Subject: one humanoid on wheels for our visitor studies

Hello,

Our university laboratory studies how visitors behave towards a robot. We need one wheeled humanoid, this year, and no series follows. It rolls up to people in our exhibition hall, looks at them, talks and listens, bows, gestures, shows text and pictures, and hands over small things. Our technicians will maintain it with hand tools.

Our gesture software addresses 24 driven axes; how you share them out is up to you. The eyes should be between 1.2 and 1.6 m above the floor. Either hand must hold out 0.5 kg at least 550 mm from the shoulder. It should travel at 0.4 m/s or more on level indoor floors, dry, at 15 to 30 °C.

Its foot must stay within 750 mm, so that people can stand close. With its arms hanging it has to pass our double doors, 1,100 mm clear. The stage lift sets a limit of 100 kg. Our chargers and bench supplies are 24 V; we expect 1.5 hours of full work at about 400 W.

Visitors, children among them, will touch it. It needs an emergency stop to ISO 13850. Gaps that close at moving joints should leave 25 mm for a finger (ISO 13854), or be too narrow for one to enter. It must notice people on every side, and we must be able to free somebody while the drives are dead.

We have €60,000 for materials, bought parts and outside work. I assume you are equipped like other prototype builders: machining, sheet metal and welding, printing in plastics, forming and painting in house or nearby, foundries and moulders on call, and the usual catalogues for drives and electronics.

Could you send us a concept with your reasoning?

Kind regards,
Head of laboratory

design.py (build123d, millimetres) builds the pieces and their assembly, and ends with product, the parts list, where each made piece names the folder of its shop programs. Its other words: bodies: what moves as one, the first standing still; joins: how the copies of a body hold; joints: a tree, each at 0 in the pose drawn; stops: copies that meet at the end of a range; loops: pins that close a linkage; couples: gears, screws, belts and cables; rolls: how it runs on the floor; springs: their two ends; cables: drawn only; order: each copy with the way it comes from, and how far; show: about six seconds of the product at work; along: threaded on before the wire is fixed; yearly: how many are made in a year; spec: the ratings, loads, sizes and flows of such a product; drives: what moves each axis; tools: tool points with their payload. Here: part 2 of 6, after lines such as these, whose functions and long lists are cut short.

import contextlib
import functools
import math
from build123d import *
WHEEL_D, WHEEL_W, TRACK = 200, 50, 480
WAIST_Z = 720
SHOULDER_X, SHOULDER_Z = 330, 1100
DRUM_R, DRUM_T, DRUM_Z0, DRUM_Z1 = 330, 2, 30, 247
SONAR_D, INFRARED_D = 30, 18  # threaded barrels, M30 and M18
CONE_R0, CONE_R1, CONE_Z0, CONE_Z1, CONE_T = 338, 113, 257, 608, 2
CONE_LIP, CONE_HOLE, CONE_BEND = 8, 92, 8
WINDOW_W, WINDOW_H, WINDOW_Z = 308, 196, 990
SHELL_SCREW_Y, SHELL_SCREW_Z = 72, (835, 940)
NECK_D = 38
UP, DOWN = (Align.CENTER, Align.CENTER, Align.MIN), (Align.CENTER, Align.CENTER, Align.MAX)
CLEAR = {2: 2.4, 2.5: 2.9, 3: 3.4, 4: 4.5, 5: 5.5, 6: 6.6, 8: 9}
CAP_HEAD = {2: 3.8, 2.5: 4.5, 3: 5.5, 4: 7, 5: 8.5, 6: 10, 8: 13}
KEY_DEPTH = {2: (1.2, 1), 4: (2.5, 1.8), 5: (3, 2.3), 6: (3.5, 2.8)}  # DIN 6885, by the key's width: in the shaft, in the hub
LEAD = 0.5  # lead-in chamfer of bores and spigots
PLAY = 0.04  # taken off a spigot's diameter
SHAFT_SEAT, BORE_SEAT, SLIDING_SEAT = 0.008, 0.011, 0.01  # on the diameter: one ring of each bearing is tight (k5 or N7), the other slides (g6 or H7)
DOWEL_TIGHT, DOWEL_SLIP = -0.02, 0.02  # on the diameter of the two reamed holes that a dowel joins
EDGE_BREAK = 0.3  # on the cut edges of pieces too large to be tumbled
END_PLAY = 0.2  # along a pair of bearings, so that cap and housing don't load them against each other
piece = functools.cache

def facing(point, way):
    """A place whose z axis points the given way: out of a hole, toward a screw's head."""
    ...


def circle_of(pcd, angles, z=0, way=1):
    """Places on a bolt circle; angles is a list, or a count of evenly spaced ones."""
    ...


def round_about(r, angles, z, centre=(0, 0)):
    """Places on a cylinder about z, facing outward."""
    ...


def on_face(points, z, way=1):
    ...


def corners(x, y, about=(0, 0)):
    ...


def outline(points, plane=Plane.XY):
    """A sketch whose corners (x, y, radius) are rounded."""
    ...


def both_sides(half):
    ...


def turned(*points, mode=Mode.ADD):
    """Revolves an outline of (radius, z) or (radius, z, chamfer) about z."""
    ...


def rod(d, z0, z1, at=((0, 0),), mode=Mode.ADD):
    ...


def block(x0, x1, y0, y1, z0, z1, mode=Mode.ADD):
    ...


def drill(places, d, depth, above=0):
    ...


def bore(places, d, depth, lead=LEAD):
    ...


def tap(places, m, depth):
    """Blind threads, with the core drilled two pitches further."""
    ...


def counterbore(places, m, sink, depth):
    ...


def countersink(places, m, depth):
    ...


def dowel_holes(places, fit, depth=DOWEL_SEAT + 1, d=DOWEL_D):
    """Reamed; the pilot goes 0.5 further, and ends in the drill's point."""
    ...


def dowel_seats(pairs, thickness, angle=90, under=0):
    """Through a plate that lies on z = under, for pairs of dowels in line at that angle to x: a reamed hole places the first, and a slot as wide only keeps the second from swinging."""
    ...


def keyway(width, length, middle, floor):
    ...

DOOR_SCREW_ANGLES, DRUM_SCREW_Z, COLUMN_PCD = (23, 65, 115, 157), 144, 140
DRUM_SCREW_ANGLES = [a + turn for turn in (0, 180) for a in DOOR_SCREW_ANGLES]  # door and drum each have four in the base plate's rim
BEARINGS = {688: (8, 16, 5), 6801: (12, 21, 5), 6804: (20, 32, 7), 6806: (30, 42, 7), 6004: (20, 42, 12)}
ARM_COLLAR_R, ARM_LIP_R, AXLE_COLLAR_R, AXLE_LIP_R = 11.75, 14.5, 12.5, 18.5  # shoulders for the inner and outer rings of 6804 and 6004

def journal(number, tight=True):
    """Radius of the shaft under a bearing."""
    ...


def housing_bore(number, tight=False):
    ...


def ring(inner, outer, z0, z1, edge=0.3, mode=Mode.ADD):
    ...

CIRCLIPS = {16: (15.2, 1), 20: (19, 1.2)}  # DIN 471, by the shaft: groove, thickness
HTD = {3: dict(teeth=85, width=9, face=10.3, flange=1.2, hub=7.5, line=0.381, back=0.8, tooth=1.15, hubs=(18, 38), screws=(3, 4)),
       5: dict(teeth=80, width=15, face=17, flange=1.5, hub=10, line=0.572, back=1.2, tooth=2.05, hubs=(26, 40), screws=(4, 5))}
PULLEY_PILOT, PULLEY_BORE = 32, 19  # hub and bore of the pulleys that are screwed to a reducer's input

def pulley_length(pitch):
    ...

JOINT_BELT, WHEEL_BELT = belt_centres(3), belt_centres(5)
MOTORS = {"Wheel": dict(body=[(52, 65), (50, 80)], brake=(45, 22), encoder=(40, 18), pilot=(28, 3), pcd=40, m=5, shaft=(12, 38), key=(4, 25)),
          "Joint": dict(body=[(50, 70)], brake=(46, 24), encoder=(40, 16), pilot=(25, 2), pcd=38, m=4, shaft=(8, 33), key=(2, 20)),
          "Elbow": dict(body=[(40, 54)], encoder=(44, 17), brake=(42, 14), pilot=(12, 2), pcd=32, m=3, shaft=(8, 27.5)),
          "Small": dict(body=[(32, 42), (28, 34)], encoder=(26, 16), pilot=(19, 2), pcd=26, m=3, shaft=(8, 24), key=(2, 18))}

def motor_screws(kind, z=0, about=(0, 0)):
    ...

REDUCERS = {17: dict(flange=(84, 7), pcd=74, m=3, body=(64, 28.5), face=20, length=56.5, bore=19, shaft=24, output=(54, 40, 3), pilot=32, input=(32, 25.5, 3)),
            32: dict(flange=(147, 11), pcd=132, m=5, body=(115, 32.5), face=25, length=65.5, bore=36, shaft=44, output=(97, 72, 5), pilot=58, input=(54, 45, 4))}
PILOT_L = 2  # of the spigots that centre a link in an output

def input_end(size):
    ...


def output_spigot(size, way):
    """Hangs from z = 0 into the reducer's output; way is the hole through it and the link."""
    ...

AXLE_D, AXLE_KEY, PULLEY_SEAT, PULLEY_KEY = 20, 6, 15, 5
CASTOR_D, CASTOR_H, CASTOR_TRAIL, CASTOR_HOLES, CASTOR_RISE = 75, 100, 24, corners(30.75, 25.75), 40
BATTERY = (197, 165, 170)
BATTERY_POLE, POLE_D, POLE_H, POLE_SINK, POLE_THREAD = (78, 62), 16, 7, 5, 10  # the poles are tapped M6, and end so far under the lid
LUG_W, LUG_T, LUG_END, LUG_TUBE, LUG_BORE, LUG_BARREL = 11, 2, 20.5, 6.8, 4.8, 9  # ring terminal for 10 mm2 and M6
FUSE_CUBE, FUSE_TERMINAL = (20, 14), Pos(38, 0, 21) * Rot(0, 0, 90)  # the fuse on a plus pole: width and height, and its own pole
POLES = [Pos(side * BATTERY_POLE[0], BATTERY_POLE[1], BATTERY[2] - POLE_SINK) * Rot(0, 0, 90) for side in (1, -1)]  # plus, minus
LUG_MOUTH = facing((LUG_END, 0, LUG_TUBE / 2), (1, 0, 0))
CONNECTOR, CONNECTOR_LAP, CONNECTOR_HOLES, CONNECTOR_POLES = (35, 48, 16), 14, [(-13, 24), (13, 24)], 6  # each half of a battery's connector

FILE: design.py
@piece
def make_castor_plate():
    with BuildPart() as plate:
        with BuildSketch():
            RectangleRounded(77, 67, 6)
        extrude(amount=-2.5)
        turned((0, -2.5), (18, -2.5), (23, -6.5), (4.5, -6.5), (4.5, -14.2), (7, -14.2), (5, -16.5), (0, -16.5))  # upper race and king pin
        drill(on_face(CASTOR_HOLES, 0), 8.2, 2.5)
    return plate.part


CASTOR_AXLE = facing((-CASTOR_TRAIL, 0, CASTOR_D / 2 - CASTOR_H), (0, 1, 0))


@piece
def make_castor_fork():
    axle = CASTOR_D / 2 - CASTOR_H
    with BuildPart() as fork:
        extrude(outline([(-24, -11.5), (25, -11.5), (25, -20), (-CASTOR_TRAIL + 4, axle - 12, 8), (-CASTOR_TRAIL - 14, axle - 4, 8)], Plane.XZ), 18.5, both=True)
        block(-60, 30, -16, 16, -CASTOR_H, -14, Mode.SUBTRACT)
        turned((4.6, -6.7), (23, -6.7), (25, -11.5), (4.6, -11.5))  # lower race
        rod(9.2, -14, -6, mode=Mode.SUBTRACT)
        with Locations(CASTOR_AXLE):
            Cylinder(4, 48)
    return fork.part


@piece
def make_castor_wheel():
    with BuildPart() as wheel:
        turned((4.1, -15.8), (9, -15.8), (9, -5), (26, -5), (28, -12.5), (CASTOR_D / 2, -12.5, 3), (CASTOR_D / 2, 12.5, 3), (28, 12.5), (26, 5), (9, 5), (9, 15.8), (4.1, 15.8))
    return wheel.part


@piece
def make_battery():
    with BuildPart() as battery:
        with BuildSketch():
            RectangleRounded(*BATTERY[:2], 6)
        extrude(amount=BATTERY[2])
        for side in (-1, 1):  # poles, sunk in the lid's corners
            block(side * 62, side * BATTERY[0] / 2, 44, BATTERY[1] / 2, BATTERY[2] - POLE_SINK - POLE_H, BATTERY[2], Mode.SUBTRACT)
        with Locations(*POLES):
            Cylinder(POLE_D / 2, POLE_H, align=DOWN)
        drill(POLES, 6, POLE_THREAD)
    return battery.part


@piece
def make_pole_fuse():
    """Its strap is screwed on the pole at the origin, and carries the fuse with a pole of its own."""
    (width, height), (x, _, top) = FUSE_CUBE, FUSE_TERMINAL.position
    with BuildPart() as fuse:
        rod(LUG_W, 0, LUG_T)
        block(0, x, -LUG_W / 2, LUG_W / 2, 0, LUG_T)
        rod(CLEAR[6], 0, LUG_T, mode=Mode.SUBTRACT)
        block(x - width / 2, x + width / 2, -width / 2, width / 2, 0, height)
        rod(POLE_D, height, top, [(x, 0)])
        drill([FUSE_TERMINAL], 6, POLE_THREAD)
    return fuse.part


@piece
def make_ring_terminal():
    """Its palm lies on z = 0, and the lead leaves along +x."""
    with BuildPart() as lug:
        rod(LUG_W, 0, LUG_T)
        block(0, LUG_W / 2, -LUG_W / 2, LUG_W / 2, 0, LUG_T)
        extrude(outline([(LUG_W / 2, 0), (LUG_END - LUG_BARREL, 0), (LUG_END - LUG_BARREL, LUG_TUBE - 1), (LUG_W / 2, LUG_T)], Plane.XZ), LUG_BORE / 2, both=True)
        with Locations(LUG_MOUTH):
            Cylinder(LUG_TUBE / 2, LUG_BARREL, align=DOWN)
        drill([LUG_MOUTH], LUG_BORE, LUG_BARREL - 2)
        rod(6.4, 0, LUG_T, mode=Mode.SUBTRACT)
    return lug.part


@piece
def make_pole_boot():
    """Grips the screw's head, and covers pole and ring terminal."""
    reach, wall = 14, 2.5
    with BuildPart() as boot:
        for width, top, mode in ((POLE_D + 1 + 2 * wall, LUG_T + 6 + wall, Mode.ADD), (POLE_D + 1, LUG_T + 1, Mode.SUBTRACT)):
            with BuildSketch(Plane.XY.offset(1 - POLE_H)):
                with Locations((reach / 2, 0)):
                    SlotCenterToCenter(reach, width)
            extrude(amount=top + POLE_H - 1, mode=mode)
        fillet(boot.faces().sort_by(Axis.Z)[-1].edges(), wall)
        rod(CAP_HEAD[6] - 0.2, 0, LUG_T + 6, mode=Mode.SUBTRACT)
        block(LUG_W / 2 + 1, 2 * reach, -LUG_TUBE / 2, LUG_TUBE / 2, -POLE_H, LUG_TUBE + 0.2, Mode.SUBTRACT)  # the lead leaves here
        block(reach, 2 * reach, -LUG_W / 2, LUG_W / 2, -POLE_H, LUG_T, Mode.SUBTRACT)
    return boot.part


@piece
def make_battery_socket():
    """Its leads leave at y = 0, and its mouth looks toward +y."""
    width, length, height = CONNECTOR
    with BuildPart() as socket:
        block(-width / 2, width / 2, 0, length, 0, height)
        block(3 - width / 2, width / 2 - 3, length - CONNECTOR_LAP, length, 3, height - 3, Mode.SUBTRACT)
        drill(on_face(CONNECTOR_HOLES, height), CLEAR[3], height)
    return socket.part


@piece
def make_battery_plug():
    """As it sits in the socket; it hangs on the battery's own two leads."""
    width, length, height = CONNECTOR
    with BuildPart() as plug:
        block(3 - width / 2, width / 2 - 3, length - CONNECTOR_LAP, length, 3, height - 3)
        block(-width / 2, width / 2, length, 2 * length - CONNECTOR_LAP, 0.5, height)
    return plug.part


# ---------------------------------------------------------------- Boxed electric units: a foot with screw holes, a case and rows of sockets on top
SIGNAL, POWER, TRUNK = 10, 16, 22  # sockets for round keyed plugs of 10, 25 and 40 A
CLAMP, SOCKET_GAP, SOCKET_DEPTH = 8, 4, 1  # the square mouth of a 63 A screw clamp for one core of 10 mm2
BOXES = {"Servo drive": dict(case=(94, 75, 24), foot=115, holes=corners(52, 22), m=4, rows={0: [SIGNAL, SIGNAL, POWER, POWER]}),
         "Terminal block": dict(case=(170, 50, 30), foot=196, holes=[(-92, 0), (92, 0)], m=4, rows={-10: [TRUNK, *[CLAMP, CLAMP, POWER, POWER] * 2], 15: [SIGNAL] * 12}),
         "Contactor": dict(case=(44, 40, 52), foot=70, holes=[(-29, 0), (29, 0)], m=4, rows={0: [CLAMP, CLAMP, SIGNAL]}),
         "Safety relay": dict(case=(70, 36, 30), foot=94, holes=[(-41, 0), (41, 0)], m=4, rows={0: [SIGNAL] * 5}),
         "Main fuse": dict(case=(70, 40, 26), foot=94, holes=[(-41, 0), (41, 0)], m=4, rows={-5: [CLAMP] * 4, 11: [SIGNAL] * 2}),
         "Converter": dict(case=(90, 56, 30), foot=112, holes=[(-51, 0), (51, 0)], m=4, rows={0: [SIGNAL] * 6}),
         "Computer": dict(case=(220, 60, 130), foot=248, holes=corners(117, 20), m=4, rows={0: [SIGNAL] * 15})}
FOOT_T = 3


def sockets(name):
    """The kind and place of each, row by row."""
    found = []
    for y, row in BOXES[name]["rows"].items():
        widths = [max(kind, SIGNAL) + SOCKET_GAP for kind in row]
        found += [(kind, Pos(sum(widths[:k]) + (widths[k] - sum(widths)) / 2, y, BOXES[name]["case"][2])) for k, kind in enumerate(row)]
    return found


@piece
def make_box(name):
    size = BOXES[name]
    length, width, height = size["case"]
    with BuildPart() as unit:
        block(-size["foot"] / 2, size["foot"] / 2, -width / 2, width / 2, 0, FOOT_T)
        block(-length / 2, length / 2, -width / 2, width / 2, 0, height)
        drill(on_face(size["holes"], FOOT_T), CLEAR[size["m"]], FOOT_T)
        for kind, place in sockets(name):
            if kind == CLAMP:
                with Locations(place):
                    Box(CLAMP, CLAMP, SOCKET_DEPTH, align=DOWN, mode=Mode.SUBTRACT)
                drill([place * Pos(0, -CLAMP - 1)], 6, 5)  # its screw is sunk beside it
            else:
                drill([place], kind, SOCKET_DEPTH)
        if name == "Computer":  # cooling ribs
            with Locations((0, width / 2, height / 2)):
                with GridLocations(12, 1, 17, 1):
                    Box(7, 10, height - 20, mode=Mode.SUBTRACT)
    return unit.part


# ---------------------------------------------------------------- Sensors and panel parts: the panel's face is z = 0, the body lies below
SONAR_L, INFRARED_L = 30, 28
SCREEN, SCREEN_RIM, SCREEN_DEPTH, VESA = (330, 218), 12, 23, corners(37.5, 37.5)  # VESA 75
SPEAKER_HOLES, FAN_HOLES, FAN_T = corners(26.5, 26.5), corners(25, 25), 15
LENS_D, CAMERA_L, CAMERA_HOLES = 24, 24, [(-15, 0), (15, 0)]
MIC_D, MIC_L = 18, 40
RELEASE_L = 33  # to the ends of its tabs


@piece
def make_sonar():
    with BuildPart() as sonar:
        turned((0, -SONAR_L), (SONAR_D / 2, -SONAR_L, 1), (SONAR_D / 2, 0), (18, 0), (18, 3, 1.5), (12, 3), (9, -2), (0, -2))
    return sonar.part


@piece
def make_infrared_ranger():
    with BuildPart() as ranger:
        turned((0, -INFRARED_L), (INFRARED_D / 2, -INFRARED_L, 1), (INFRARED_D / 2, 0), (11, 0), (11, 2, 1), (7, 2), (7, 1), (0, 1))
    return ranger.part


@piece
def make_main_switch():
    with BuildPart() as switch:
        turned((0, -48), (10.5, -48), (10.5, -14), (11, -14), (11, 0), (19, 0), (19, 5, 1.5), (0, 5))
        block(-4, 4, -17, 17, 5, 19)
    return switch.part


@piece
def make_charge_socket():
    """Its three contacts are sleeves, sunk in the insulator"""
    with BuildPart() as socket:
        turned((0, -24), (8, -24), (8, -12), (9.5, -12), (9.5, 0), (12.5, 0), (12.5, 2), (10, 2), (10, 9), (8, 9), (8, -4), (7, -4), (7, 7), (0, 7))
        drill(circle_of(8, 3, 7), 2.5, 14)
    return socket.part


@piece
def make_stop_button():
    with BuildPart() as button:
        turned((0, -40), (10, -40), (10, -14), (11, -14), (11, 0), (15, 0), (15, 8), (10, 10), (10, 16), (20, 18), (20, 28, 4), (0, 30))
    return button.part


@piece
def make_reset_button():
    with BuildPart() as button:
        turned((0, -40), (10, -40), (10, -14), (11, -14), (11, 0), (15, 0), (15, 10, 1), (12, 10), (12, 9), (0, 9))
    return button.part


@piece
def make_release_button():
    with BuildPart() as button:
        turned((0, -RELEASE_L), (7, -RELEASE_L), (7, -15), (8, -15), (8, 0), (9, 0), (9, 2, 0.8), (6, 2), (6, 2.3), (0, 2.3))
    return button.part


@piece
def make_screen():
    """Its back, which bears on the screen plate, is z = 0."""
    with BuildPart() as screen:
        block(-SCREEN[0] / 2, SCREEN[0] / 2, -SCREEN[1] / 2, SCREEN[1] / 2, SCREEN_DEPTH - SCREEN_RIM, SCREEN_DEPTH)
        block(-140, 140, -90, 90, 0, SCREEN_DEPTH - SCREEN_RIM)
        block(5 - WINDOW_W / 2, WINDOW_W / 2 - 5, 5 - WINDOW_H / 2, WINDOW_H / 2 - 5, SCREEN_DEPTH - 3, SCREEN_DEPTH, Mode.SUBTRACT)
        drill(on_face(VESA, 0, -1), 4, 8)
    return screen.part


@piece
def make_screen_glass():
    with BuildPart() as glass:
        block(6.5 - WINDOW_W / 2, WINDOW_W / 2 - 6.5, 6.5 - WINDOW_H / 2, WINDOW_H / 2 - 6.5, SCREEN_DEPTH - 3, SCREEN_DEPTH - 1)
    return glass.part


@piece
def make_loudspeaker():
    with BuildPart() as speaker:
        with BuildSketch():
            RectangleRounded(66, 66, 6)
        extrude(amount=-2)
        turned((0, -2), (30, -2), (19, -16), (22, -16), (22, -28), (0, -28))
        turned((0, 0), (28, 0), (9, -11), (0, -8), mode=Mode.SUBTRACT)
        drill(on_face(SPEAKER_HOLES, 0), CLEAR[3], 2)
    return speaker.part


@piece
def make_fan():  # frame and rotor are one piece
    with BuildPart() as fan:
        with BuildSketch():
            RectangleRounded(60, 60, 4)
            Circle(28.5, mode=Mode.SUBTRACT)
            Circle(13)
            with PolarLocations(20.5, 7):
                Rectangle(18, 6, rotation=20)
        extrude(amount=-FAN_T)
        drill(on_face(FAN_HOLES, 0), CLEAR[4], FAN_T)
    return fan.part


@piece
def make_camera():
    """The board lies under z = 0, the lens looks up."""
    with BuildPart() as camera:
        block(-18, 18, -11, 11, -1.6, 0)
        block(-9, 9, -9, 9, -6, -1.6)
        turned((0, 0), (LENS_D / 2, 0), (LENS_D / 2, CAMERA_L, 1), (8, CAMERA_L), (6, CAMERA_L - 2), (0, CAMERA_L - 1))
        drill(on_face(CAMERA_HOLES, 0), 2.4, 1.6)
    return camera.part


@piece
def make_microphone():
    with BuildPart() as microphone:
        revolve(outline([(0, -9), (4, -9), (4, 0), (MIC_D / 2, 0), (MIC_D / 2, MIC_L, 8), (0, MIC_L)], Plane.XZ), Axis.Z)
    return microphone.part


# ---------------------------------------------------------------- Chassis
BASE_Z, BASE_T, BASE_R = CASTOR_H + CASTOR_RISE, 8, DRUM_R - DRUM_T - 0.5
DECK_Z, DECK_T, DECK_R = DRUM_Z1 + 1, 6, CONE_R0 - CONE_T - 2
CASTORS = corners(154, 213)  # as far out as they can swivel between tray and drum
POSTS, POST_D = [*corners(178, 118), *CASTORS], 20
BATTERY_Y, BATTERY_Z, TRAY_T, STRAP_T, STRAP_W, TRAY_FLANGE = 172.5, 38, 3, 3, 60, 114
CUSHION, CUSHION_T, CUSHION_GAP = (150, BASE_T), 6, 4  # foam strips, squeezed by a third round the battery and on top of it
BAY_Y, BAY_X = (side / 2 + CUSHION_GAP for side in BATTERY[:2])
TRAY_SCREWS, STRAP_SCREWS, STRAP_TIP, STRAP_CUSHIONS = corners(103, 70), [(-103, -18), (-103, 18)], 20, (-60, 10)
BAR, BAR_SCREW_X = (220, 16, 6), 100  # closes a bay's mouth
CONNECTOR_AT, BATTERY_CABLE_HOLE, GROMMET_D = (122, 122), (122, 96), 34
DECK_WAYS = [(-CONNECTOR_POLES, 0, 6), (CONNECTOR_POLES, 0, 6)]  # holes of the grommet over each battery's socket
AXLE_Z, HOUSING_X, HOUSING_W, HOUSING_LIP, CAP_W, CAP_T = WHEEL_D / 2, (142, 206), 150, 4, 80, 3
AXLE_HALF, CAP_SCREWS = 25, corners(31, 0)[::2]
WHEEL_MOTOR_X, WHEEL_MOTOR_Y, MOTOR_PLATE_T, WHEEL_PULLEY_X = 89, 28, 8, 104  # the belt passes between the plate and the axle's end
WHEEL_MOTOR_UP = math.sqrt(WHEEL_BELT ** 2 - WHEEL_MOTOR_Y ** 2)
MOTOR_PLATE_HALF, MOTOR_FOOT, MOTOR_STANDOFFS = 28, (70, 23), corners(60, 10)
BELT_SLACK, BELT_TAKE_UP = 5, 2  # a motor's plate slides so far toward the large pulley, to let the belt over the flanges, and so far away from it
# Each wheel hangs with its motor on two guide rods. Two springs of 40 N and its own 6.5 kg press it on the floor with 145 N, 2.4 N more for each millimetre that it rises: grip for its rated torque, and no more.
# The castors keep 790 N, and lift at 150 N m. The deepest bow with loaded arms takes 76 of these; a stop on the drives' ramp adds 53, and one on the wheels' brakes 70.
RISE, DROOP = BASE_Z - AXLE_Z - AXLE_HALF, 12
GUIDES, GUIDE_D, GUIDE_SEAT, GUIDE_TOP = corners(0, 62, (sum(HOUSING_X) / 2, 0))[:2], 16, 35, 290  # the rods stand out over their free springs
GUIDE_BUSH, GUIDE_WASHER = (18, 8, 24, 0.1), (17, 30, 3)  # outside, length, flange and play of the bushes; the springs' seats
GUIDE_CLIP_Z = BASE_Z + BASE_T + 1 + DROOP
SPRING_Z = GUIDE_CLIP_Z + CIRCLIPS[GUIDE_D][1] + GUIDE_WASHER[2]
SPRING_D, SPRING_WIRE, SPRING_COILS, SPRING_L, SPRING_FREE = 25, 2, 11, DECK_Z - SPRING_Z, 116
DECK_UNITS = [("Servo drive", (123, 0), 90), ("Servo drive", (-123, 0), 90), ("Servo drive", (0, 232), 0), ("Terminal block", (0, 115), 0), ("Contactor", (-88, 165), 0), ("Safety relay", (0, 165), 0), ("Main fuse", (100, 165), 0)]
DECK_WINDOWS, DECK_WINDOW_R, DECK_WINDOW_W = [(-28, 28), (152, 208), (252, 288)], 268, 76
COLUMN_D, COLUMN_WALL, FLANGE_D, FLANGE_T, COLUMN_WAY_D, COLUMN_WAY_BORE = 100, 4, 170, 12, 25, 21
COLUMN_WAYS = [round_about(COLUMN_D / 2, [angle], z)[0] for angle, z in ((123, 70), (90, 110))]  # for the power trunk; for the signal trunk and the waist motor's cable
COLUMN_L = CONE_Z1 - CONE_T - DECK_Z - DECK_T - 2 * FLANGE_T
TURNS = (Rot(0, 0, 0), Rot(0, 0, 180))  # the +x side, then the -x side


def slot_window(points, r, thickness):
    with BuildSketch() as sketch:
        for x0, x1, y0, y1 in points:
            with Locations(((x0 + x1) / 2, (y0 + y1) / 2)):
                RectangleRounded(abs(x1 - x0), abs(y1 - y0), r)
    extrude(sketch.sketch, thickness, mode=Mode.SUBTRACT)


def unit_screws(units, z):
    return [Pos(*at) * Rot(0, 0, turn) * p for name, at, turn in units for p in on_face(BOXES[name]["holes"], z)]


def castor_studs(at, z):
    return [Pos(*at) * Rot(0, 0, -90) * p for p in on_face(CASTOR_HOLES, z)]


@piece
def make_base_plate():
    """Its battery bays are open to the front and rear, its wheel arches to the sides."""
    mouth, belt = BATTERY_Y + BAY_Y, (WHEEL_PULLEY_X + 4, HOUSING_X[0] - 3)
    upright = (WHEEL_MOTOR_Y - MOTOR_PLATE_HALF - 3, WHEEL_MOTOR_Y + MOTOR_PLATE_HALF + 3)
    with BuildPart() as plate:
        rod(2 * BASE_R, 0, BASE_T)
        for s in (-1, 1):
            slot_window([(s * (TRACK / 2 - 30), s * 2 * BASE_R, -106, 106), (-BAY_X, BAY_X, s * (BATTERY_Y - BAY_Y), s * 2 * BASE_R)], 8, BASE_T)
            slot_window([(-BAR[0] / 2 - 4, BAR[0] / 2 + 4, s * mouth, s * 2 * BASE_R)], 3, BASE_T)
            drive_way = [(WHEEL_MOTOR_X - 3, upright[0], 4), (belt[0], upright[0], 4), (belt[0], -48, 4), (belt[1], -48, 4), (belt[1], upright[1], 4), (WHEEL_MOTOR_X - 3, upright[1], 4)]
            extrude(outline([(s * x, s * y, r) for x, y, r in drive_way]), BASE_T, mode=Mode.SUBTRACT)  # motor plate, pulley and belt
        drill(on_face(POSTS, BASE_T), CLEAR[8], BASE_T)
        drill([t * p for t in TURNS for p in on_face(GUIDES, BASE_T)], GUIDE_BUSH[0], BASE_T)
        drill([p for at in CASTORS for p in castor_studs(at, BASE_T)], 8, BASE_T)
        drill([t * Pos(0, BATTERY_Y) * p for t in TURNS for p in on_face([*TRAY_SCREWS, *STRAP_SCREWS], BASE_T)], 6, BASE_T)
        drill([t * Pos(*CONNECTOR_AT) * p for t in TURNS for p in on_face(CONNECTOR_HOLES, BASE_T)], 3, BASE_T)
        tap([t * facing((s * BAR_SCREW_X, mouth, BASE_T / 2), (0, 1, 0)) for t in TURNS for s in (-1, 1)], 4, 12)
        tap(round_about(BASE_R, DRUM_SCREW_ANGLES, DRUM_SCREW_Z - BASE_Z), 4, 10)
    return plate.part


@piece
def make_deck():
    with BuildPart() as deck:
        turned((0, 0), (DECK_R, 0, EDGE_BREAK), (DECK_R, DECK_T, EDGE_BREAK), (0, DECK_T))
        with BuildSketch():
            for start, end in DECK_WINDOWS:
                with BuildLine(mode=Mode.PRIVATE):
                    arc = CenterArc((0, 0), DECK_WINDOW_R, start, end - start)
                SlotArc(arc, DECK_WINDOW_W)
        extrude(amount=DECK_T, mode=Mode.SUBTRACT)
        drill([Pos(0, 0, DECK_T)], COLUMN_D - 2 * COLUMN_WALL, DECK_T)
        drill([*on_face(POSTS, DECK_T), *circle_of(COLUMN_PCD, 6, DECK_T)], CLEAR[8], DECK_T)
        drill([t * p for t in TURNS for p in on_face(GUIDES, DECK_T)], GUIDE_BUSH[0], DECK_T)
        drill([t * Pos(*BATTERY_CABLE_HOLE, DECK_T) for t in TURNS], GROMMET_D, DECK_T)
        drill(unit_screws(DECK_UNITS, DECK_T), 4, DECK_T)
    return deck.part


def pillar(d, length, m, depth):
    with BuildPart() as post:
        turned((0, 0), (d / 2, 0, LEAD), (d / 2, length, LEAD), (0, length))
        tap([Pos(0, 0, length), facing((0, 0, 0), (0, 0, -1))], m, depth)
    return post.part


@piece
def make_deck_post():
    return pillar(POST_D, DECK_Z - BASE_Z - BASE_T, 8, 22)


def fold(path, thickness, radius, width):
    """A strip bent along a path of (x, z) on its underside; it is centred on y = 0 and its metal lies left of the path."""
    points, near, far = [Vector(p) for p in path], [], []
    runs = [(b - a).normalized() for a, b in zip(points, points[1:])]
    for k, p in enumerate(points):
        a, b = runs[max(k - 1, 0)], runs[min(k, len(runs) - 1)]
        turn, mitre = a.cross(b).Z, Vector(-a.Y - b.Y, a.X + b.X) * (thickness / (1 + a.dot(b)))
        near.append((p.X, p.Y, radius + thickness * (turn > 0)) if abs(turn) > 0.01 else (p.X, p.Y))
        far.append((p.X + mitre.X, p.Y + mitre.Y, radius + thickness * (turn < 0)) if abs(turn) > 0.01 else (p.X + mitre.X, p.Y + mitre.Y))
    extrude(outline([*near, *far[::-1]], Plane.XZ), width / 2, both=True)


TRAY_HALF, TRAY_RISE, STRAP_RISE = BAY_X + TRAY_T, BASE_Z - BATTERY_Z, BATTERY_Z + BATTERY[2] + CUSHION_GAP - BASE_Z - BASE_T
TRAY_FOLD = ([(-TRAY_FLANGE, TRAY_RISE), (-TRAY_HALF, TRAY_RISE), (-TRAY_HALF, 0), (TRAY_HALF, 0), (TRAY_HALF, TRAY_RISE), (TRAY_FLANGE, TRAY_RISE)], TRAY_T, 3, BATTERY[0] - 25)
STRAP_FOLD = ([(-TRAY_FLANGE, 0), (-BAY_X, 0), (-BAY_X, STRAP_RISE), (STRAP_TIP, STRAP_RISE)], STRAP_T, 3, STRAP_W)


@piece
def make_battery_tray():
    with BuildPart() as tray:
        fold(*TRAY_FOLD)
        drill(on_face([*TRAY_SCREWS, *STRAP_SCREWS], TRAY_RISE + TRAY_T), 7, TRAY_T)
    return tray.part


@piece
def make_battery_strap():
    """Reaches over the battery from one side, and lets its poles and leads pass on the other."""
    with BuildPart() as strap:
        fold(*STRAP_FOLD)
        drill(on_face(STRAP_SCREWS, STRAP_T), 7, STRAP_T)
    return strap.part


@piece
def make_battery_bar():
    with BuildPart() as bar:
        with BuildSketch():
            RectangleRounded(*BAR[:2], 3)
        extrude(amount=BAR[2])
        drill(on_face([(s * BAR_SCREW_X, 0) for s in (-1, 1)], BAR[2]), CLEAR[4], BAR[2])
    return bar.part


def foam_strip(length, width):
    with BuildPart() as cushion:
        with BuildSketch():
            RectangleRounded(length, width, 1)
        extrude(amount=CUSHION_T)
    return cushion.part


@piece
def make_battery_cushion():
    return foam_strip(*CUSHION)


@piece
def make_strap_cushion():
    return foam_strip(STRAP_W - 4, 2 * CUSHION[1])


# The wheel drive's pieces: z runs outward along the axle from the robot's middle, y is up.
AXLE_BEARINGS = (HOUSING_X[0] + HOUSING_LIP, HOUSING_X[1] - END_PLAY - BEARINGS[6004][2])
AXLE_STEP, AXLE_END = WHEEL_PULLEY_X + pulley_length(5), TRACK / 2 + WHEEL_W / 2 - 0.5
AXLE_KEYS = [(PULLEY_KEY, 25, WHEEL_PULLEY_X + 14, PULLEY_SEAT / 2 - KEY_DEPTH[PULLEY_KEY][0]), (AXLE_KEY, 36, TRACK / 2, AXLE_D / 2 - KEY_DEPTH[AXLE_KEY][0])]  # width, length, middle, floor
GUIDE_SEATS = [facing((y, AXLE_HALF, x), (0, 1, 0)) for x, y in GUIDES]


@piece
def make_axle_housing():
    with BuildPart() as housing:
        block(-HOUSING_W / 2, HOUSING_W / 2, -AXLE_HALF, AXLE_HALF, *HOUSING_X)
        bore([Pos(0, 0, HOUSING_X[1])], housing_bore(6004), HOUSING_X[1] - AXLE_BEARINGS[0])
        rod(2 * AXLE_LIP_R, *HOUSING_X, mode=Mode.SUBTRACT)
        bore(GUIDE_SEATS, GUIDE_D + SLIDING_SEAT, GUIDE_SEAT)
        drill(GUIDE_SEATS, CLEAR[8], 2 * AXLE_HALF)
        tap(on_face(MOTOR_STANDOFFS, HOUSING_X[0], -1), 6, 12)
        tap(on_face(CAP_SCREWS, HOUSING_X[1]), 5, 10)
    return housing.part


@piece
def make_axle_cap():
    with BuildPart() as cap:
        with BuildSketch():
            RectangleRounded(CAP_W, 2 * AXLE_HALF - 2, 12)
            Circle(AXLE_LIP_R, mode=Mode.SUBTRACT)
        extrude(amount=CAP_T)
        drill(on_face(CAP_SCREWS, CAP_T), CLEAR[5], CAP_T)
    return cap.part


@piece
def make_axle():
    inner, outer, r = AXLE_BEARINGS[0] + BEARINGS[6004][2], AXLE_BEARINGS[1], journal(6004)
    pulley_r, wheel_r = (PULLEY_SEAT - PLAY / 2) / 2, (AXLE_D - PLAY / 2) / 2
    with BuildPart() as axle:
        turned((0, WHEEL_PULLEY_X), (pulley_r, WHEEL_PULLEY_X, LEAD), (pulley_r, AXLE_STEP), (r, AXLE_STEP, LEAD), (r, inner), (AXLE_COLLAR_R, inner), (AXLE_COLLAR_R, outer), (r, outer), (r, HOUSING_X[1] + 1),
               (wheel_r, HOUSING_X[1] + 2), (wheel_r, AXLE_END, LEAD), (0, AXLE_END))
        for key in AXLE_KEYS:
            keyway(*key)
        tap([Pos(0, 0, AXLE_END)], 8, 16)
    return axle.part


@piece
def make_axle_spacer():
    with BuildPart() as spacer:
        ring(20.2, 26, 0, TRACK / 2 - WHEEL_W / 2 - HOUSING_X[1] + END_PLAY, LEAD)
    return spacer.part


GUIDE_FOOT = AXLE_Z + AXLE_HALF - GUIDE_SEAT


@piece
def make_guide_rod():
    """z is the height above the floor."""
    r, (groove, width) = GUIDE_D / 2, CIRCLIPS[GUIDE_D]
    with BuildPart() as guide:
        turned((0, GUIDE_FOOT), (r, GUIDE_FOOT, LEAD), (r, GUIDE_CLIP_Z), (groove / 2, GUIDE_CLIP_Z), (groove / 2, GUIDE_CLIP_Z + width + 0.1), (r, GUIDE_CLIP_Z + width + 0.1), (r, GUIDE_TOP, 1.5), (0, GUIDE_TOP))
        tap([facing((0, 0, GUIDE_FOOT), (0, 0, -1))], 8, 20)
    return guide.part


@piece
def make_wheel_spring():
    with BuildPart() as spring:
        rod(SPRING_D, 0, SPRING_L)
        Hole(SPRING_D / 2 - SPRING_WIRE)
    return spring.part


def motor_seat(kind, thickness, about=(0, 0), slides=False):
    """Pilot bore and screw holes for a motor whose face lies on z = 0; one that slides in them tightens its belt."""
    m = MOTORS[kind]["m"]
    play = 0.3 * m if slides else CLEAR[m] - m
    drill([Pos(*about, thickness)], MOTORS[kind]["pilot"][0] + max(play, 0.5), thickness)
    drill(motor_screws(kind, thickness, about), round(m + play, 1), thickness)


@piece
def make_wheel_motor_plate():
    """The origin lies on the axle. The plate slides on its four slots to tighten the belt."""
    (half, high), top = MOTOR_FOOT, WHEEL_MOTOR_UP + MOTOR_PLATE_HALF
    left, right = WHEEL_MOTOR_Y - MOTOR_PLATE_HALF, WHEEL_MOTOR_Y + MOTOR_PLATE_HALF
    with BuildPart() as plate:
        extrude(outline([(-half, -high, 6), (half, -high, 6), (half, high, 4), (right, high, 4), (right, top, 14), (left, top, 14), (left, high, 4), (-half, high, 6)]), MOTOR_PLATE_T)
        motor_seat("Wheel", MOTOR_PLATE_T, (WHEEL_MOTOR_Y, WHEEL_MOTOR_UP))
        with BuildSketch():
            with Locations(*[(x, y + (BELT_SLACK - BELT_TAKE_UP) / 2) for x, y in MOTOR_STANDOFFS]):
                SlotCenterToCenter(BELT_SLACK + BELT_TAKE_UP, CLEAR[6], rotation=90)
        extrude(amount=MOTOR_PLATE_T, mode=Mode.SUBTRACT)
    return plate.part


@piece
def make_column():
    with BuildPart() as tube:
        rod(COLUMN_D, 0, COLUMN_L)
        Hole(COLUMN_D / 2 - COLUMN_WALL)
        drill(COLUMN_WAYS, COLUMN_WAY_D, 2 * COLUMN_WALL)
    return tube.part


@piece
def make_column_flange():
    with BuildPart() as flange:
        rod(FLANGE_D, 0, FLANGE_T)
        Hole(COLUMN_D / 2 - COLUMN_WALL)
        drill(circle_of(COLUMN_PCD, 6, FLANGE_T), 8, FLANGE_T)
    return flange.part


# ---------------------------------------------------------------- Waist
DISC_D, DISC_H, DISC_FLOOR, DISC_PCD, DISC_ANGLES = 226, 26, 8, 214, [30, 180, 215, 330]
BLOCK_W, BLOCK_TOP, BLOCK_T, BLOCK_BEND = 257, 745, 1.5, 9
BLOCK_D = 156  # leaves a finger 25 mm behind the chest shell at the deepest bow
WAIST_PLATE_Z, WAIST_PLATE_T = CONE_Z1 + DISC_H, 10
BLOCK_SCREW_Y = (20, 55)
GEAR_STAND_X, MOTOR_STAND_X, STAND_T, GEAR_STAND_R = 64, -14, 12, 75
GEAR_STAND_SCREWS, GEAR_STAND_DOWELS, MOTOR_STAND_SCREWS, MOTOR_STAND_DOWELS = (-58, -18, 18, 58), (-38, 38), (-48, -20, 8), (-34, -6)
STAND_FOOT = WAIST_PLATE_Z + WAIST_PLATE_T - WAIST_Z
WAIST_MOTOR_ANGLE, STUB_COLLAR, MOTOR_TRAVEL = -45, 3, 1.25
WAIST_MOTOR_X, WAIST_CLAMPS, WAIST_ARM = MOTOR_STAND_X + STAND_T, [(43, -2), (65, -2)], (-14, 12)  # the motor's plate is clamped to an arm of the stand, by screws that look away from the gear
WAIST_PULLEY_GAP, PULLEY_GAP = 6, 12  # from the motor's face; a belt slips out between pulley and plate
HOOD_X, HOOD_R, HOOD_T, HOOD_SEAM, HOOD_WAY = (WAIST_MOTOR_X + MOTOR_PLATE_T + 0.5, GEAR_STAND_X), 63, 2, 0.4, 56  # the hood over the belt, and its hole round the large pulley's screws
HOOD_SCREWS, HOOD_BOSS = [(67, -48), (67, -66)], 12  # of its rear half, through the gear stand
WAIST_CABLE_HOLE, FLOOR_CABLE_HOLE = (-34, -8), (-52, 2)
WAIST_WAYS, FLOOR_WAYS = [(-2, -8, 12), (7, 2, 7), (-4, 10, 7)], [(0, -7, 12), (0, 8, 7)]  # holes of their grommets: power trunk, signal trunk, and the waist motor's cable
FLOOR_Z, FRAME_T, FRAME_X, FRAME_Y, TOP_Z = 803, 8, 160, 90, 1150
CHEEK_T, DRIVEN_SCREWS, DRIVEN_DOWELS, IDLE_SCREWS, IDLE_DOWELS = 10, (-42, -14, 14, 42), (-28, 28), (-21, 21), (-9, 9)
DRIVEN_X, IDLE_X = GEAR_STAND_X + STAND_T + REDUCERS[32]["face"], MOTOR_STAND_X - STUB_COLLAR - STAND_T

COVER_FOLD = ([(BLOCK_W / 2, 0.5), (BLOCK_W / 2, BLOCK_D / 2), (-BLOCK_W / 2, BLOCK_D / 2), (-BLOCK_W / 2, 0.5)], BLOCK_T, BLOCK_BEND, BLOCK_TOP - WAIST_PLATE_Z)
COVER_SCREWS = [facing((s * BLOCK_W / 2, (WAIST_PLATE_T - COVER_FOLD[3]) / 2, y), (s, 0, 0)) for s in (-1, 1) for y in BLOCK_SCREW_Y]


def edge_places(xs, y, thickness, way):
    """Places in the middle of a plate's upper or lower edge."""
    return [facing((x, y, thickness / 2), (0, way, 0)) for x in xs]


@piece
def make_waist_disc():
    with BuildPart() as disc:
        turned((CONE_HOLE / 2, 0, LEAD), (DISC_D / 2, 0, 2), (DISC_D / 2, DISC_H, LEAD), (BLOCK_D / 2, DISC_H, LEAD), (BLOCK_D / 2, DISC_FLOOR), (CONE_HOLE / 2, DISC_FLOOR, LEAD))
        drill(circle_of(COLUMN_PCD, 6, DISC_FLOOR), CLEAR[8], DISC_FLOOR)
        tap(circle_of(DISC_PCD, DISC_ANGLES, DISC_H), 6, 14)
    return disc.part


STAND_SCREWS = [*[(GEAR_STAND_X + STAND_T / 2, y) for y in GEAR_STAND_SCREWS], *[(MOTOR_STAND_X + STAND_T / 2, y) for y in MOTOR_STAND_SCREWS]]
STAND_DOWELS = [*[(GEAR_STAND_X + STAND_T / 2, y) for y in GEAR_STAND_DOWELS], *[(MOTOR_STAND_X + STAND_T / 2, y) for y in MOTOR_STAND_DOWELS]]


@piece
def make_waist_plate():
    half = BLOCK_W / 2 - BLOCK_T
    with BuildPart() as plate:
        with BuildSketch():
            RectangleRounded(2 * half, BLOCK_D - 2 * BLOCK_T - 1, BLOCK_BEND + 2)
        extrude(amount=WAIST_PLATE_T)
        drill(on_face([WAIST_CABLE_HOLE], WAIST_PLATE_T), GROMMET_D, WAIST_PLATE_T)
        slot_window([(16, 52, -56, 56)], 12, WAIST_PLATE_T)
        dowel_seats(STAND_DOWELS, WAIST_PLATE_T)
        drill(circle_of(DISC_PCD, DISC_ANGLES, WAIST_PLATE_T), CLEAR[6], WAIST_PLATE_T)
        countersink(on_face(STAND_SCREWS, 0, -1), 6, WAIST_PLATE_T)
        tap([facing((s * half, k * y, WAIST_PLATE_T / 2), (s, 0, 0)) for s in (-1, 1) for k in (-1, 1) for y in BLOCK_SCREW_Y], 4, 8)
    return plate.part


@piece
def make_waist_cover():
    with BuildPart() as cover:
        fold(*COVER_FOLD)
        chamfer(cover.faces().filter_by(Plane.XZ).edges().filter_by(lambda edge: edge.length > 2 * BLOCK_T), EDGE_BREAK)
        drill(COVER_SCREWS, 5, BLOCK_T)
    return cover.part


def reducer_seat(size, thickness):
    """Pilot bore and threads for a reducer whose flange lies on the upper face."""
    unit = REDUCERS[size]
    bore([Pos(0, 0, thickness)], unit["body"][0], thickness)
    drill(circle_of(unit["pcd"], 6, thickness), unit["m"], thickness)


def joint_motor_screws(z):
    """The belt runs along x, and its two runs pass between them."""
    return circle_of(MOTORS["Joint"]["pcd"], 4, z)


def sliding_motor_seat(place, thickness):
    """Slots for a joint motor's pilot and screws, along the place's x axis."""
    with BuildSketch(place) as slots:
        SlotCenterToCenter(2 * MOTOR_TRAVEL, MOTORS["Joint"]["pilot"][0] + 0.5)
        with Locations(*[p.position for p in joint_motor_screws(0)]):
            SlotCenterToCenter(2 * MOTOR_TRAVEL, CLEAR[MOTORS["Joint"]["m"]])
    extrude(slots.sketch, thickness, mode=Mode.SUBTRACT)


WAIST_MOTOR = Rot(0, 0, WAIST_MOTOR_ANGLE) * Pos(JOINT_BELT, 0)


@piece
def make_gear_stand():
    with BuildPart() as stand:
        rod(2 * GEAR_STAND_R, 0, STAND_T)
        block(-GEAR_STAND_R, GEAR_STAND_R, STAND_FOOT, 0, 0, STAND_T)
        reducer_seat(32, STAND_T)
        drill(on_face(both_sides(HOOD_SCREWS), STAND_T), CLEAR[4], STAND_T)
        tap(edge_places(GEAR_STAND_SCREWS, STAND_FOOT, STAND_T, -1), 6, 12)
        dowel_holes(edge_places(GEAR_STAND_DOWELS, STAND_FOOT, STAND_T, -1), DOWEL_TIGHT)
    return stand.part


@piece
def make_motor_stand():
    """The motor lies under its arm, and comes out to the rear with its plate."""
    low, high = WAIST_ARM
    with BuildPart() as stand:
        extrude(outline([(-60, STAND_FOOT), (15, STAND_FOOT), (15, low, 26), (GEAR_STAND_R, low, 6), (GEAR_STAND_R, high, 6), (-20, 26, 20)]), STAND_T)
        with BuildSketch():
            with Locations(*[Pos(*spot) * Rot(0, 0, WAIST_MOTOR_ANGLE) * Pos((BELT_TAKE_UP - BELT_SLACK) / 2, 0) for spot in WAIST_CLAMPS]):
                SlotCenterToCenter(BELT_SLACK + BELT_TAKE_UP, CLEAR[5])
        extrude(amount=STAND_T, mode=Mode.SUBTRACT)
        bore([facing((0, 0, 0), (0, 0, -1))], 16, 3)
        rod(8, 0, STAND_T, mode=Mode.SUBTRACT)
        tap(edge_places(MOTOR_STAND_SCREWS, STAND_FOOT, STAND_T, -1), 6, 12)
        dowel_holes(edge_places(MOTOR_STAND_DOWELS, STAND_FOOT, STAND_T, -1), DOWEL_TIGHT)
    return stand.part


@piece
def make_waist_motor_plate():
    """The origin lies on the waist's axis. It slides on the motor stand to tighten the belt."""
    (x, y, _), rim, (left, right, top) = WAIST_MOTOR.position, 23, (WAIST_CLAMPS[0][0] - 8, WAIST_CLAMPS[1][0] + 8, WAIST_CLAMPS[0][1] + 8)
    with BuildPart() as plate:
        extrude(outline([(x - rim, y - rim, 9), (right, y - rim, 9), (right, top, 8), (left, top, 8), (x - rim, y + rim - 4, 12)]), MOTOR_PLATE_T)
        drill([WAIST_MOTOR * Pos(0, 0, MOTOR_PLATE_T)], MOTORS["Joint"]["pilot"][0] + 0.5, MOTOR_PLATE_T)
        countersink([WAIST_MOTOR * p for p in joint_motor_screws(MOTOR_PLATE_T)], 4, MOTOR_PLATE_T)
        drill(on_face(WAIST_CLAMPS, MOTOR_PLATE_T), 5, MOTOR_PLATE_T)
    return plate.part


def hood_half(side):
    """Keeps fingers that come over the waist cover out of belt and pulleys; the gear stand shuts its open end. It slides out level, under the torso."""
    (start, end), (y, top) = HOOD_X, HOOD_SCREWS[0]
    for r, z, mode in ((HOOD_R, start, Mode.ADD), (HOOD_R - HOOD_T, start + HOOD_T, Mode.SUBTRACT)):
        rod(2 * r, z, end, mode=mode)
        block(-r, r, STAND_FOOT, 0, z, end, mode)
    rod(HOOD_WAY, start, start + HOOD_T, mode=Mode.SUBTRACT)
    block(side * HOOD_SEAM / 2, -side * 2 * HOOD_R, STAND_FOOT, 2 * HOOD_R, start, end, Mode.SUBTRACT)
    block(side * (y - HOOD_BOSS / 2), side * (y + HOOD_BOSS / 2), STAND_FOOT, top + HOOD_BOSS / 2, end - HOOD_BOSS, end)
    drill(on_face([(side * y, z) for y, z in HOOD_SCREWS], end), 5, HOOD_BOSS - HOOD_T)  # for inserts


@piece
def make_belt_hood():
    """The rear half; its slot passes the motor's shaft."""
    (x, y, _), room = WAIST_MOTOR.position, MOTORS["Joint"]["shaft"][0] / 2 + BELT_SLACK
    with BuildPart() as hood:
        hood_half(1)
        extrude(outline([(-1, y - room), (x + room, y - room, 6), (x + room, y + room, 6), (-1, y + room)], Plane.XY.offset(HOOD_X[0])), HOOD_T, mode=Mode.SUBTRACT)
    return hood.part


@piece
def make_front_belt_hood():
    with BuildPart() as hood:
        hood_half(-1)
    return hood.part


@piece
def make_waist_stub():
    """Its collar bears on the motor stand at z = 0."""
    end, spigot = STUB_COLLAR + BEARINGS[6004][2] - 0.2, (16 - PLAY) / 2
    with BuildPart() as stub:
        turned((CLEAR[8] / 2, -2.5), (spigot, -2.5, LEAD), (spigot, 0), (13, 0), (13, STUB_COLLAR), (journal(6004), STUB_COLLAR), (journal(6004), end, LEAD), (CLEAR[8] / 2, end))
    return stub.part


@piece
def make_driven_cheek():
    d, pcd, m = REDUCERS[32]["output"]
    with BuildPart() as cheek:
        rod(d + 9, 0, CHEEK_T)
        block(-(d + 9) / 2, (d + 9) / 2, 0, FLOOR_Z - WAIST_Z, 0, CHEEK_T)
        output_spigot(32, REDUCERS[32]["shaft"] + 2)
        drill(circle_of(pcd, 12, CHEEK_T), CLEAR[m], CHEEK_T)
        tap(edge_places(DRIVEN_SCREWS, FLOOR_Z - WAIST_Z, CHEEK_T, 1), 6, 14)
        dowel_holes(edge_places(DRIVEN_DOWELS, FLOOR_Z - WAIST_Z, CHEEK_T, 1), DOWEL_TIGHT)
    return cheek.part


@piece
def make_idle_cheek():
    with BuildPart() as cheek:
        rod(60, 0, STAND_T)
        block(-30, 30, 0, FLOOR_Z - WAIST_Z, 0, STAND_T)
        bore([Pos(0, 0, STAND_T)], housing_bore(6004), STAND_T)
        tap(edge_places(IDLE_SCREWS, FLOOR_Z - WAIST_Z, STAND_T, 1), 6, 14)
        dowel_holes(edge_places(IDLE_DOWELS, FLOOR_Z - WAIST_Z, STAND_T, 1), DOWEL_TIGHT)
    return cheek.part


HUB_LAP = 3  # of the spigot or rim that centres an input hub


def input_reach(size, seat, small_pulley):
    """From a reducer's input to the far face of its large pulley, which lies level with the small one's inner flange."""
    return seat + input_end(size) - small_pulley - HTD[3]["hub"]


WAIST_REACH = input_reach(32, GEAR_STAND_X + STAND_T, WAIST_MOTOR_X + WAIST_PULLEY_GAP)


@piece
def make_waist_input_hub():
    """Lies between the reducer's input, at z = 0, and the pulley's flange, and centres one on the other."""
    (d, pcd, m), spigot, length = REDUCERS[32]["input"], (REDUCERS[32]["bore"] - PLAY) / 2, WAIST_REACH - pulley_length(3) + HTD[3]["hub"]
    with BuildPart() as hub:
        turned((PULLEY_PILOT / 2, -HUB_LAP), (spigot, -HUB_LAP, LEAD), (spigot, 0), (d / 2, 0), (d / 2, length, LEAD), (PULLEY_PILOT / 2, length, LEAD))
        drill(circle_of(pcd, 6, length), CLEAR[m], length)
    return hub.part


# ---------------------------------------------------------------- Torso frame
FRAME_HALF = FRAME_X + FRAME_T + 3
FRAME_SCREWS = [(s * (FRAME_X + FRAME_T / 2), y) for s in (-1, 1) for y in (-70, 0, 70)]
CHEEK_SCREWS = [*[(DRIVEN_X + CHEEK_T / 2, y) for y in DRIVEN_SCREWS], *[(IDLE_X + STAND_T / 2, y) for y in IDLE_SCREWS]]
CHEEK_DOWELS = [*[(DRIVEN_X + CHEEK_T / 2, y) for y in DRIVEN_DOWELS], *[(IDLE_X + STAND_T / 2, y) for y in IDLE_DOWELS]]
FLOOR_UNITS = [("Terminal block", (-58, -55), 0), ("Converter", (100, -55), 0), ("Computer", (0, 55), 0)]
SIDE_UNITS = [("Servo drive", (0, z - SHOULDER_Z), 0) for z in (890, 990)]
SHOULDER_PLATE_X, SHOULDER_PLATE_T, SHOULDER_POSTS = 236, 10, corners(44, 38)
PANEL_SCREW_Z, SCREEN_PLATE_T, SCREEN_PLATE_Z = (905, 1050), 3, (872, 1064)
PANEL, PANEL_T, PANEL_STANDOFF = (344, 218), 3, 20  # the rear panel takes a hand's blow on the stop button
PANEL_SCREWS = [(s * (FRAME_X + FRAME_T / 2), z - WINDOW_Z) for s in (-1, 1) for z in PANEL_SCREW_Z]
SPEAKERS, FANS, STOP_BUTTON, RESET_BUTTON = [(-100, 42), (100, 42)], [(-60, -52), (60, -52)], (0, 50), (44, 50)
RELEASE_BUTTONS = [(26 * (k - 1.5), 4) for k in range(4)]  # each opens brakes while it is held: the left arm's, the waist's, the wheels', the right arm's
BOARD, BOARD_CORNER, BOARD_T, BOARD_HOLES, BOARD_STANDOFF, CHEST_BOARD_Z = (130, 46), 2, 1.6, corners(61, 19), 6, 905
BOARD_INLET, BOARD_OUTLETS = (52, 0), [(x, y) for x in (-22, 0, 22) for y in (-16, 16)]  # middles of its plugs
NECK_OUTLETS, SERVO_OUTLETS = BOARD_OUTLETS[:2], [(x, 16) for x in (0, 12, 24)]  # of the neck board
NECK_HOUSING_D, NECK_HOUSING_H, NECK_PCD, PAN_MOTOR_Z, SMALL_PLATE_T = 62, 38, 52, 1076, 4
PAN_STANDOFFS, PAN_STANDOFF_M = [(-23, -JOINT_BELT - 6), (23, -JOINT_BELT - 6)], 6  # they hold the pan motor against its belt's pull


@piece
def make_torso_floor():
    with BuildPart() as floor:
        with BuildSketch():
            RectangleRounded(2 * FRAME_HALF, 2 * FRAME_Y, 3)
        extrude(amount=FRAME_T)
        drill(on_face([FLOOR_CABLE_HOLE], FRAME_T), GROMMET_D, FRAME_T)
        slot_window([(-145, -84, -24, 20), (10, 80, -24, 20), (-90, 80, 42, 72)], 12, FRAME_T)
        drill(on_face(FRAME_SCREWS, FRAME_T), CLEAR[5], FRAME_T)
        countersink(on_face(CHEEK_SCREWS, FRAME_T), 6, FRAME_T)
        dowel_seats(CHEEK_DOWELS, FRAME_T)
        drill(unit_screws(FLOOR_UNITS, FRAME_T), 4, FRAME_T)
    return floor.part


@piece
def make_torso_side():
    """The origin lies on the shoulder's axis, x runs to the rear."""
    low, high = FLOOR_Z + FRAME_T - SHOULDER_Z, TOP_Z - SHOULDER_Z
    with BuildPart() as side:
        block(-FRAME_Y, FRAME_Y, low, high, 0, FRAME_T)
        slot_window([(-34, 34, y - 32, y + 32) for _, (_, y), _ in SIDE_UNITS], 12, FRAME_T)
        drill([Pos(0, 0, FRAME_T)], 24, FRAME_T)
        sliding_motor_seat(Pos(JOINT_BELT, 0), FRAME_T)
        drill(on_face(SHOULDER_POSTS, FRAME_T), CLEAR[6], FRAME_T)
        drill([*unit_screws(SIDE_UNITS, FRAME_T), *on_face([(s * SHELL_SCREW_Y, z - SHOULDER_Z) for s in (-1, 1) for z in SHELL_SCREW_Z], FRAME_T)], 4, FRAME_T)
        ends = sorted({y for _, y in FRAME_SCREWS})
        tap([*edge_places(ends, low, FRAME_T, -1), *edge_places(ends, high, FRAME_T, 1)], 5, 12)
        tap([facing((s * FRAME_Y, z - SHOULDER_Z, FRAME_T / 2), (s, 0, 0)) for s in (-1, 1) for z in PANEL_SCREW_Z], 4, 9)
    return side.part


@piece
def make_torso_top():
    with BuildPart() as top:
        with BuildSketch():
            RectangleRounded(2 * FRAME_HALF, 2 * FRAME_Y, 3)
        extrude(amount=FRAME_T)
        slot_window([(s * 52, s * 144, k * 12, k * 70) for s in (-1, 1) for k in (-1, 1)], 14, FRAME_T)
        drill([Pos(0, 0, FRAME_T)], NECK_D + 2, FRAME_T)
        drill(on_face(FRAME_SCREWS, FRAME_T), CLEAR[5], FRAME_T)
        drill(circle_of(NECK_PCD, [45, 135, 225, 315], FRAME_T), CLEAR[4], FRAME_T)
        drill(on_face(PAN_STANDOFFS, FRAME_T), PAN_STANDOFF_M, FRAME_T)
    return top.part


@piece
def make_shoulder_plate():
    with BuildPart() as plate:
        with BuildSketch():
            RectangleRounded(110, 98, 11)
        extrude(amount=SHOULDER_PLATE_T)
        reducer_seat(17, SHOULDER_PLATE_T)
        drill(on_face(SHOULDER_POSTS, SHOULDER_PLATE_T), CLEAR[6], SHOULDER_PLATE_T)
        drill([Pos(JOINT_BELT, 0) * joint_motor_screws(SHOULDER_PLATE_T)[2]], 7, SHOULDER_PLATE_T)  # for the key, to lock the motor once its belt is tight
    return plate.part


@piece
def make_shoulder_post():
    return pillar(16, SHOULDER_PLATE_X - FRAME_X - FRAME_T, 6, 13.5)


PITCH_SEAT_X = SHOULDER_PLATE_X + SHOULDER_PLATE_T
PITCH_REACH = input_reach(17, PITCH_SEAT_X, FRAME_X + PULLEY_GAP)


@piece
def make_shoulder_input_hub():
    """Lies between the reducer's input, at z = 0, and the pulley's hub; its two rims centre them."""
    (_, pcd, m), length = REDUCERS[17]["input"], PITCH_REACH - pulley_length(3)
    r, way, outer = PULLEY_PILOT / 2, PULLEY_BORE / 2, PULLEY_PILOT / 2 + 3
    with BuildPart() as hub:
        turned((way, 0), (r, 0), (r, -HUB_LAP, LEAD), (outer, -HUB_LAP), (outer, length + HUB_LAP), (r, length + HUB_LAP, LEAD), (r, length), (way, length))
        drill(circle_of(pcd, 6, length), CLEAR[m], length)
    return hub.part


@piece
def make_screen_plate():
    with BuildPart() as plate:
        extrude(outline(both_sides([(FRAME_HALF, z - WINDOW_Z, 4) for z in SCREEN_PLATE_Z])), SCREEN_PLATE_T)
        slot_window([(s * 76, s * 146, -96, 52) for s in (-1, 1)], 14, SCREEN_PLATE_T)
        drill(on_face([*PANEL_SCREWS, *VESA], SCREEN_PLATE_T), CLEAR[4], SCREEN_PLATE_T)
        drill([Pos(0, CHEST_BOARD_Z - WINDOW_Z) * p for p in on_face(BOARD_HOLES, SCREEN_PLATE_T)], 3, SCREEN_PLATE_T)
    return plate.part


@piece
def make_rear_panel():
    with BuildPart() as panel:
        with BuildSketch():
            RectangleRounded(*PANEL, 4)
            for x, y in (*SPEAKERS, *FANS):  # grilles
                for k in range(-3, 4):
                    with Locations((x, y + 7 * k)):
                        SlotOverall(2 * math.sqrt(27 ** 2 - (7 * k) ** 2), 4, mode=Mode.SUBTRACT)
        extrude(amount=PANEL_T)
        drill(on_face([STOP_BUTTON, RESET_BUTTON], PANEL_T), 22.3, PANEL_T)
        drill(on_face(RELEASE_BUTTONS, PANEL_T), 16.2, PANEL_T)
        drill([*on_face(PANEL_SCREWS, PANEL_T), *[Pos(*at) * p for at in FANS for p in on_face(FAN_HOLES, PANEL_T)]], CLEAR[4], PANEL_T)
        drill([Pos(*at) * p for at in SPEAKERS for p in on_face(SPEAKER_HOLES, PANEL_T)], CLEAR[3], PANEL_T)
    return panel.part


def bare_board():
    with BuildPart() as board:
        with BuildSketch():
            RectangleRounded(*BOARD, BOARD_CORNER)
        extrude(amount=BOARD_T)
        drill(on_face(BOARD_HOLES, BOARD_T), 3.2, BOARD_T)
    return board.part


@piece
def make_motor_board():
    return bare_board()


@piece
def make_neck_board():
    return bare_board()


# ---------------------------------------------------------------- Shoulder: z is the roll axis and points forward, x outward, y up
BARREL_D, BARREL_HALF, BARREL_BORE, BARREL_WAIST = 104, 60, 94, 92
CHEEK_W, CHEEK_DROP, YOKE_T, RING_D, RING_T, CAP_D, CAP_H = 96, 54, 10, 62, 6, 31, 8
NECK_X, NECK_HALF, HUB_W, HUB_CORNER, HUB_T = SHOULDER_X - PITCH_SEAT_X - REDUCERS[17]["face"], 32, 54, 5, 12
CHEEK_Z = BARREL_HALF + 1
ROLL_SEAT = CHEEK_Z - REDUCERS[17]["face"]
SPOOL_FLANGE, SPOOL_D, SPOOL_END, SPOOL_WALL = 12, 70, -29, 7
STATOR_Z = -2  # its front end
BARREL_SCREW_Z, BARREL_ANGLES = ROLL_SEAT - SPOOL_FLANGE / 2, [60, 120, 240, 300]
ROLL_REDUCER_ANGLES = range(30, 360, 60)  # its screws pass between the barrel's
HUB_PLAY = 0.12  # across the flats of the hub's square, in the barrel's pocket
HUB_SCREW_Y, GUARD_D, GUARD_WALL, GUARD_L = 19, 17, 1, 106
ROTOR_HUB_END, ROTOR_END = -15.5, -50
ROLL_GROMMET, ROLL_WAY = (7, 9, 6, 11), round_about(SPOOL_D / 2, [90], SPOOL_END + SPOOL_WALL + 5)[0]  # bore, outside, length, collar; the motor's leads leave here
SLOT_W, SLOT_ANGLE, SLOT_FLOOR, SLOT_GAP = 10, -45, 27, 5.6  # a plug passes the bare slot; two liners then narrow it, so that no finger enters
YOKE_SCREWS, YOKE_DOWELS, SPIGOT_L, POCKET_FLOOR = (-34, 0, 34), (-17, 17), 14, 4
YOKE_DOWEL_PAIRS = [(x, s * (CHEEK_Z + CHEEK_T / 2)) for s in (-1, 1) for x in YOKE_DOWELS]  # in the yoke's base, a pair for each cheek
UPPER_D, UPPER_WALL, FORE_D, FORE_WALL, TUBE_ANGLES = 70, 3, 56, 2, [45, 135, 225, 315]
NECK_SCREWS = [facing((HUB_T / 2 - NECK_X, y, z), (0, y / NECK_HALF, 0)) for y, z in corners(NECK_HALF, HUB_SCREW_Y)]


@piece
def make_shoulder_hub():
    """Its square takes the arm's torque in the barrel's pocket; four countersunk screws take up the play and keep the arm from sliding off."""
    (_, pcd, m), half = REDUCERS[17]["output"], (HUB_W - HUB_PLAY) / 2
    with BuildPart() as hub:
        with BuildSketch():
            RectangleRounded(2 * half, 2 * half, HUB_CORNER + LEAD)
        extrude(amount=HUB_T)
        output_spigot(17, GUARD_D + 0.1)
        rod(REDUCERS[17]["shaft"] + 2, -PILOT_L, 2, mode=Mode.SUBTRACT)
        counterbore(circle_of(pcd, 12, HUB_T), m, HUB_T - 6, HUB_T)
        tap([facing((x, y, HUB_T / 2), (0, y / half, 0)) for x, y in corners(HUB_SCREW_Y, half)], 4, 8)
    return hub.part


@piece
def make_cable_guard():
    with BuildPart() as tube:
        rod(GUARD_D, 0, GUARD_L)
        Hole(GUARD_D / 2 - GUARD_WALL)
    return tube.part


@piece
def make_shoulder_barrel():
    with BuildPart() as barrel:
        rod(BARREL_D, -BARREL_HALF, BARREL_HALF)
        with BuildSketch():
            Circle(BARREL_D / 2)
            Rectangle(NECK_X, 2 * NECK_HALF, align=(Align.MAX, Align.CENTER))
            fillet([v for v in vertices() if -NECK_X + 1 < v.X < 0], 11)
        extrude(amount=NECK_HALF, both=True)
        rod(BARREL_WAIST, -BARREL_HALF, BARREL_HALF, mode=Mode.SUBTRACT)
        bore([facing((0, 0, s * BARREL_HALF), (0, 0, s)) for s in (-1, 1)], BARREL_BORE, BARREL_HALF - ROLL_SEAT + SPOOL_FLANGE)
        with BuildSketch(Plane.YZ.offset(-NECK_X)):
            RectangleRounded(HUB_W, HUB_W, HUB_CORNER)
        extrude(amount=HUB_T, mode=Mode.SUBTRACT)
        drill([facing((-NECK_X, 0, 0), (-1, 0, 0))], 25, NECK_X - 30)
        with Locations(Rot(0, 0, SLOT_ANGLE) * Pos(SLOT_FLOOR, 0, 0)):  # the arm's cable sweeps in this slot
            Box(BARREL_D, BARREL_D, SLOT_W, align=(Align.MIN, Align.CENTER, Align.CENTER), mode=Mode.SUBTRACT)
        countersink(NECK_SCREWS, 4, NECK_HALF - HUB_W / 2)
        countersink([p for s in (-1, 1) for p in round_about(BARREL_D / 2, BARREL_ANGLES, s * BARREL_SCREW_Z)], 4, 6)
    return barrel.part
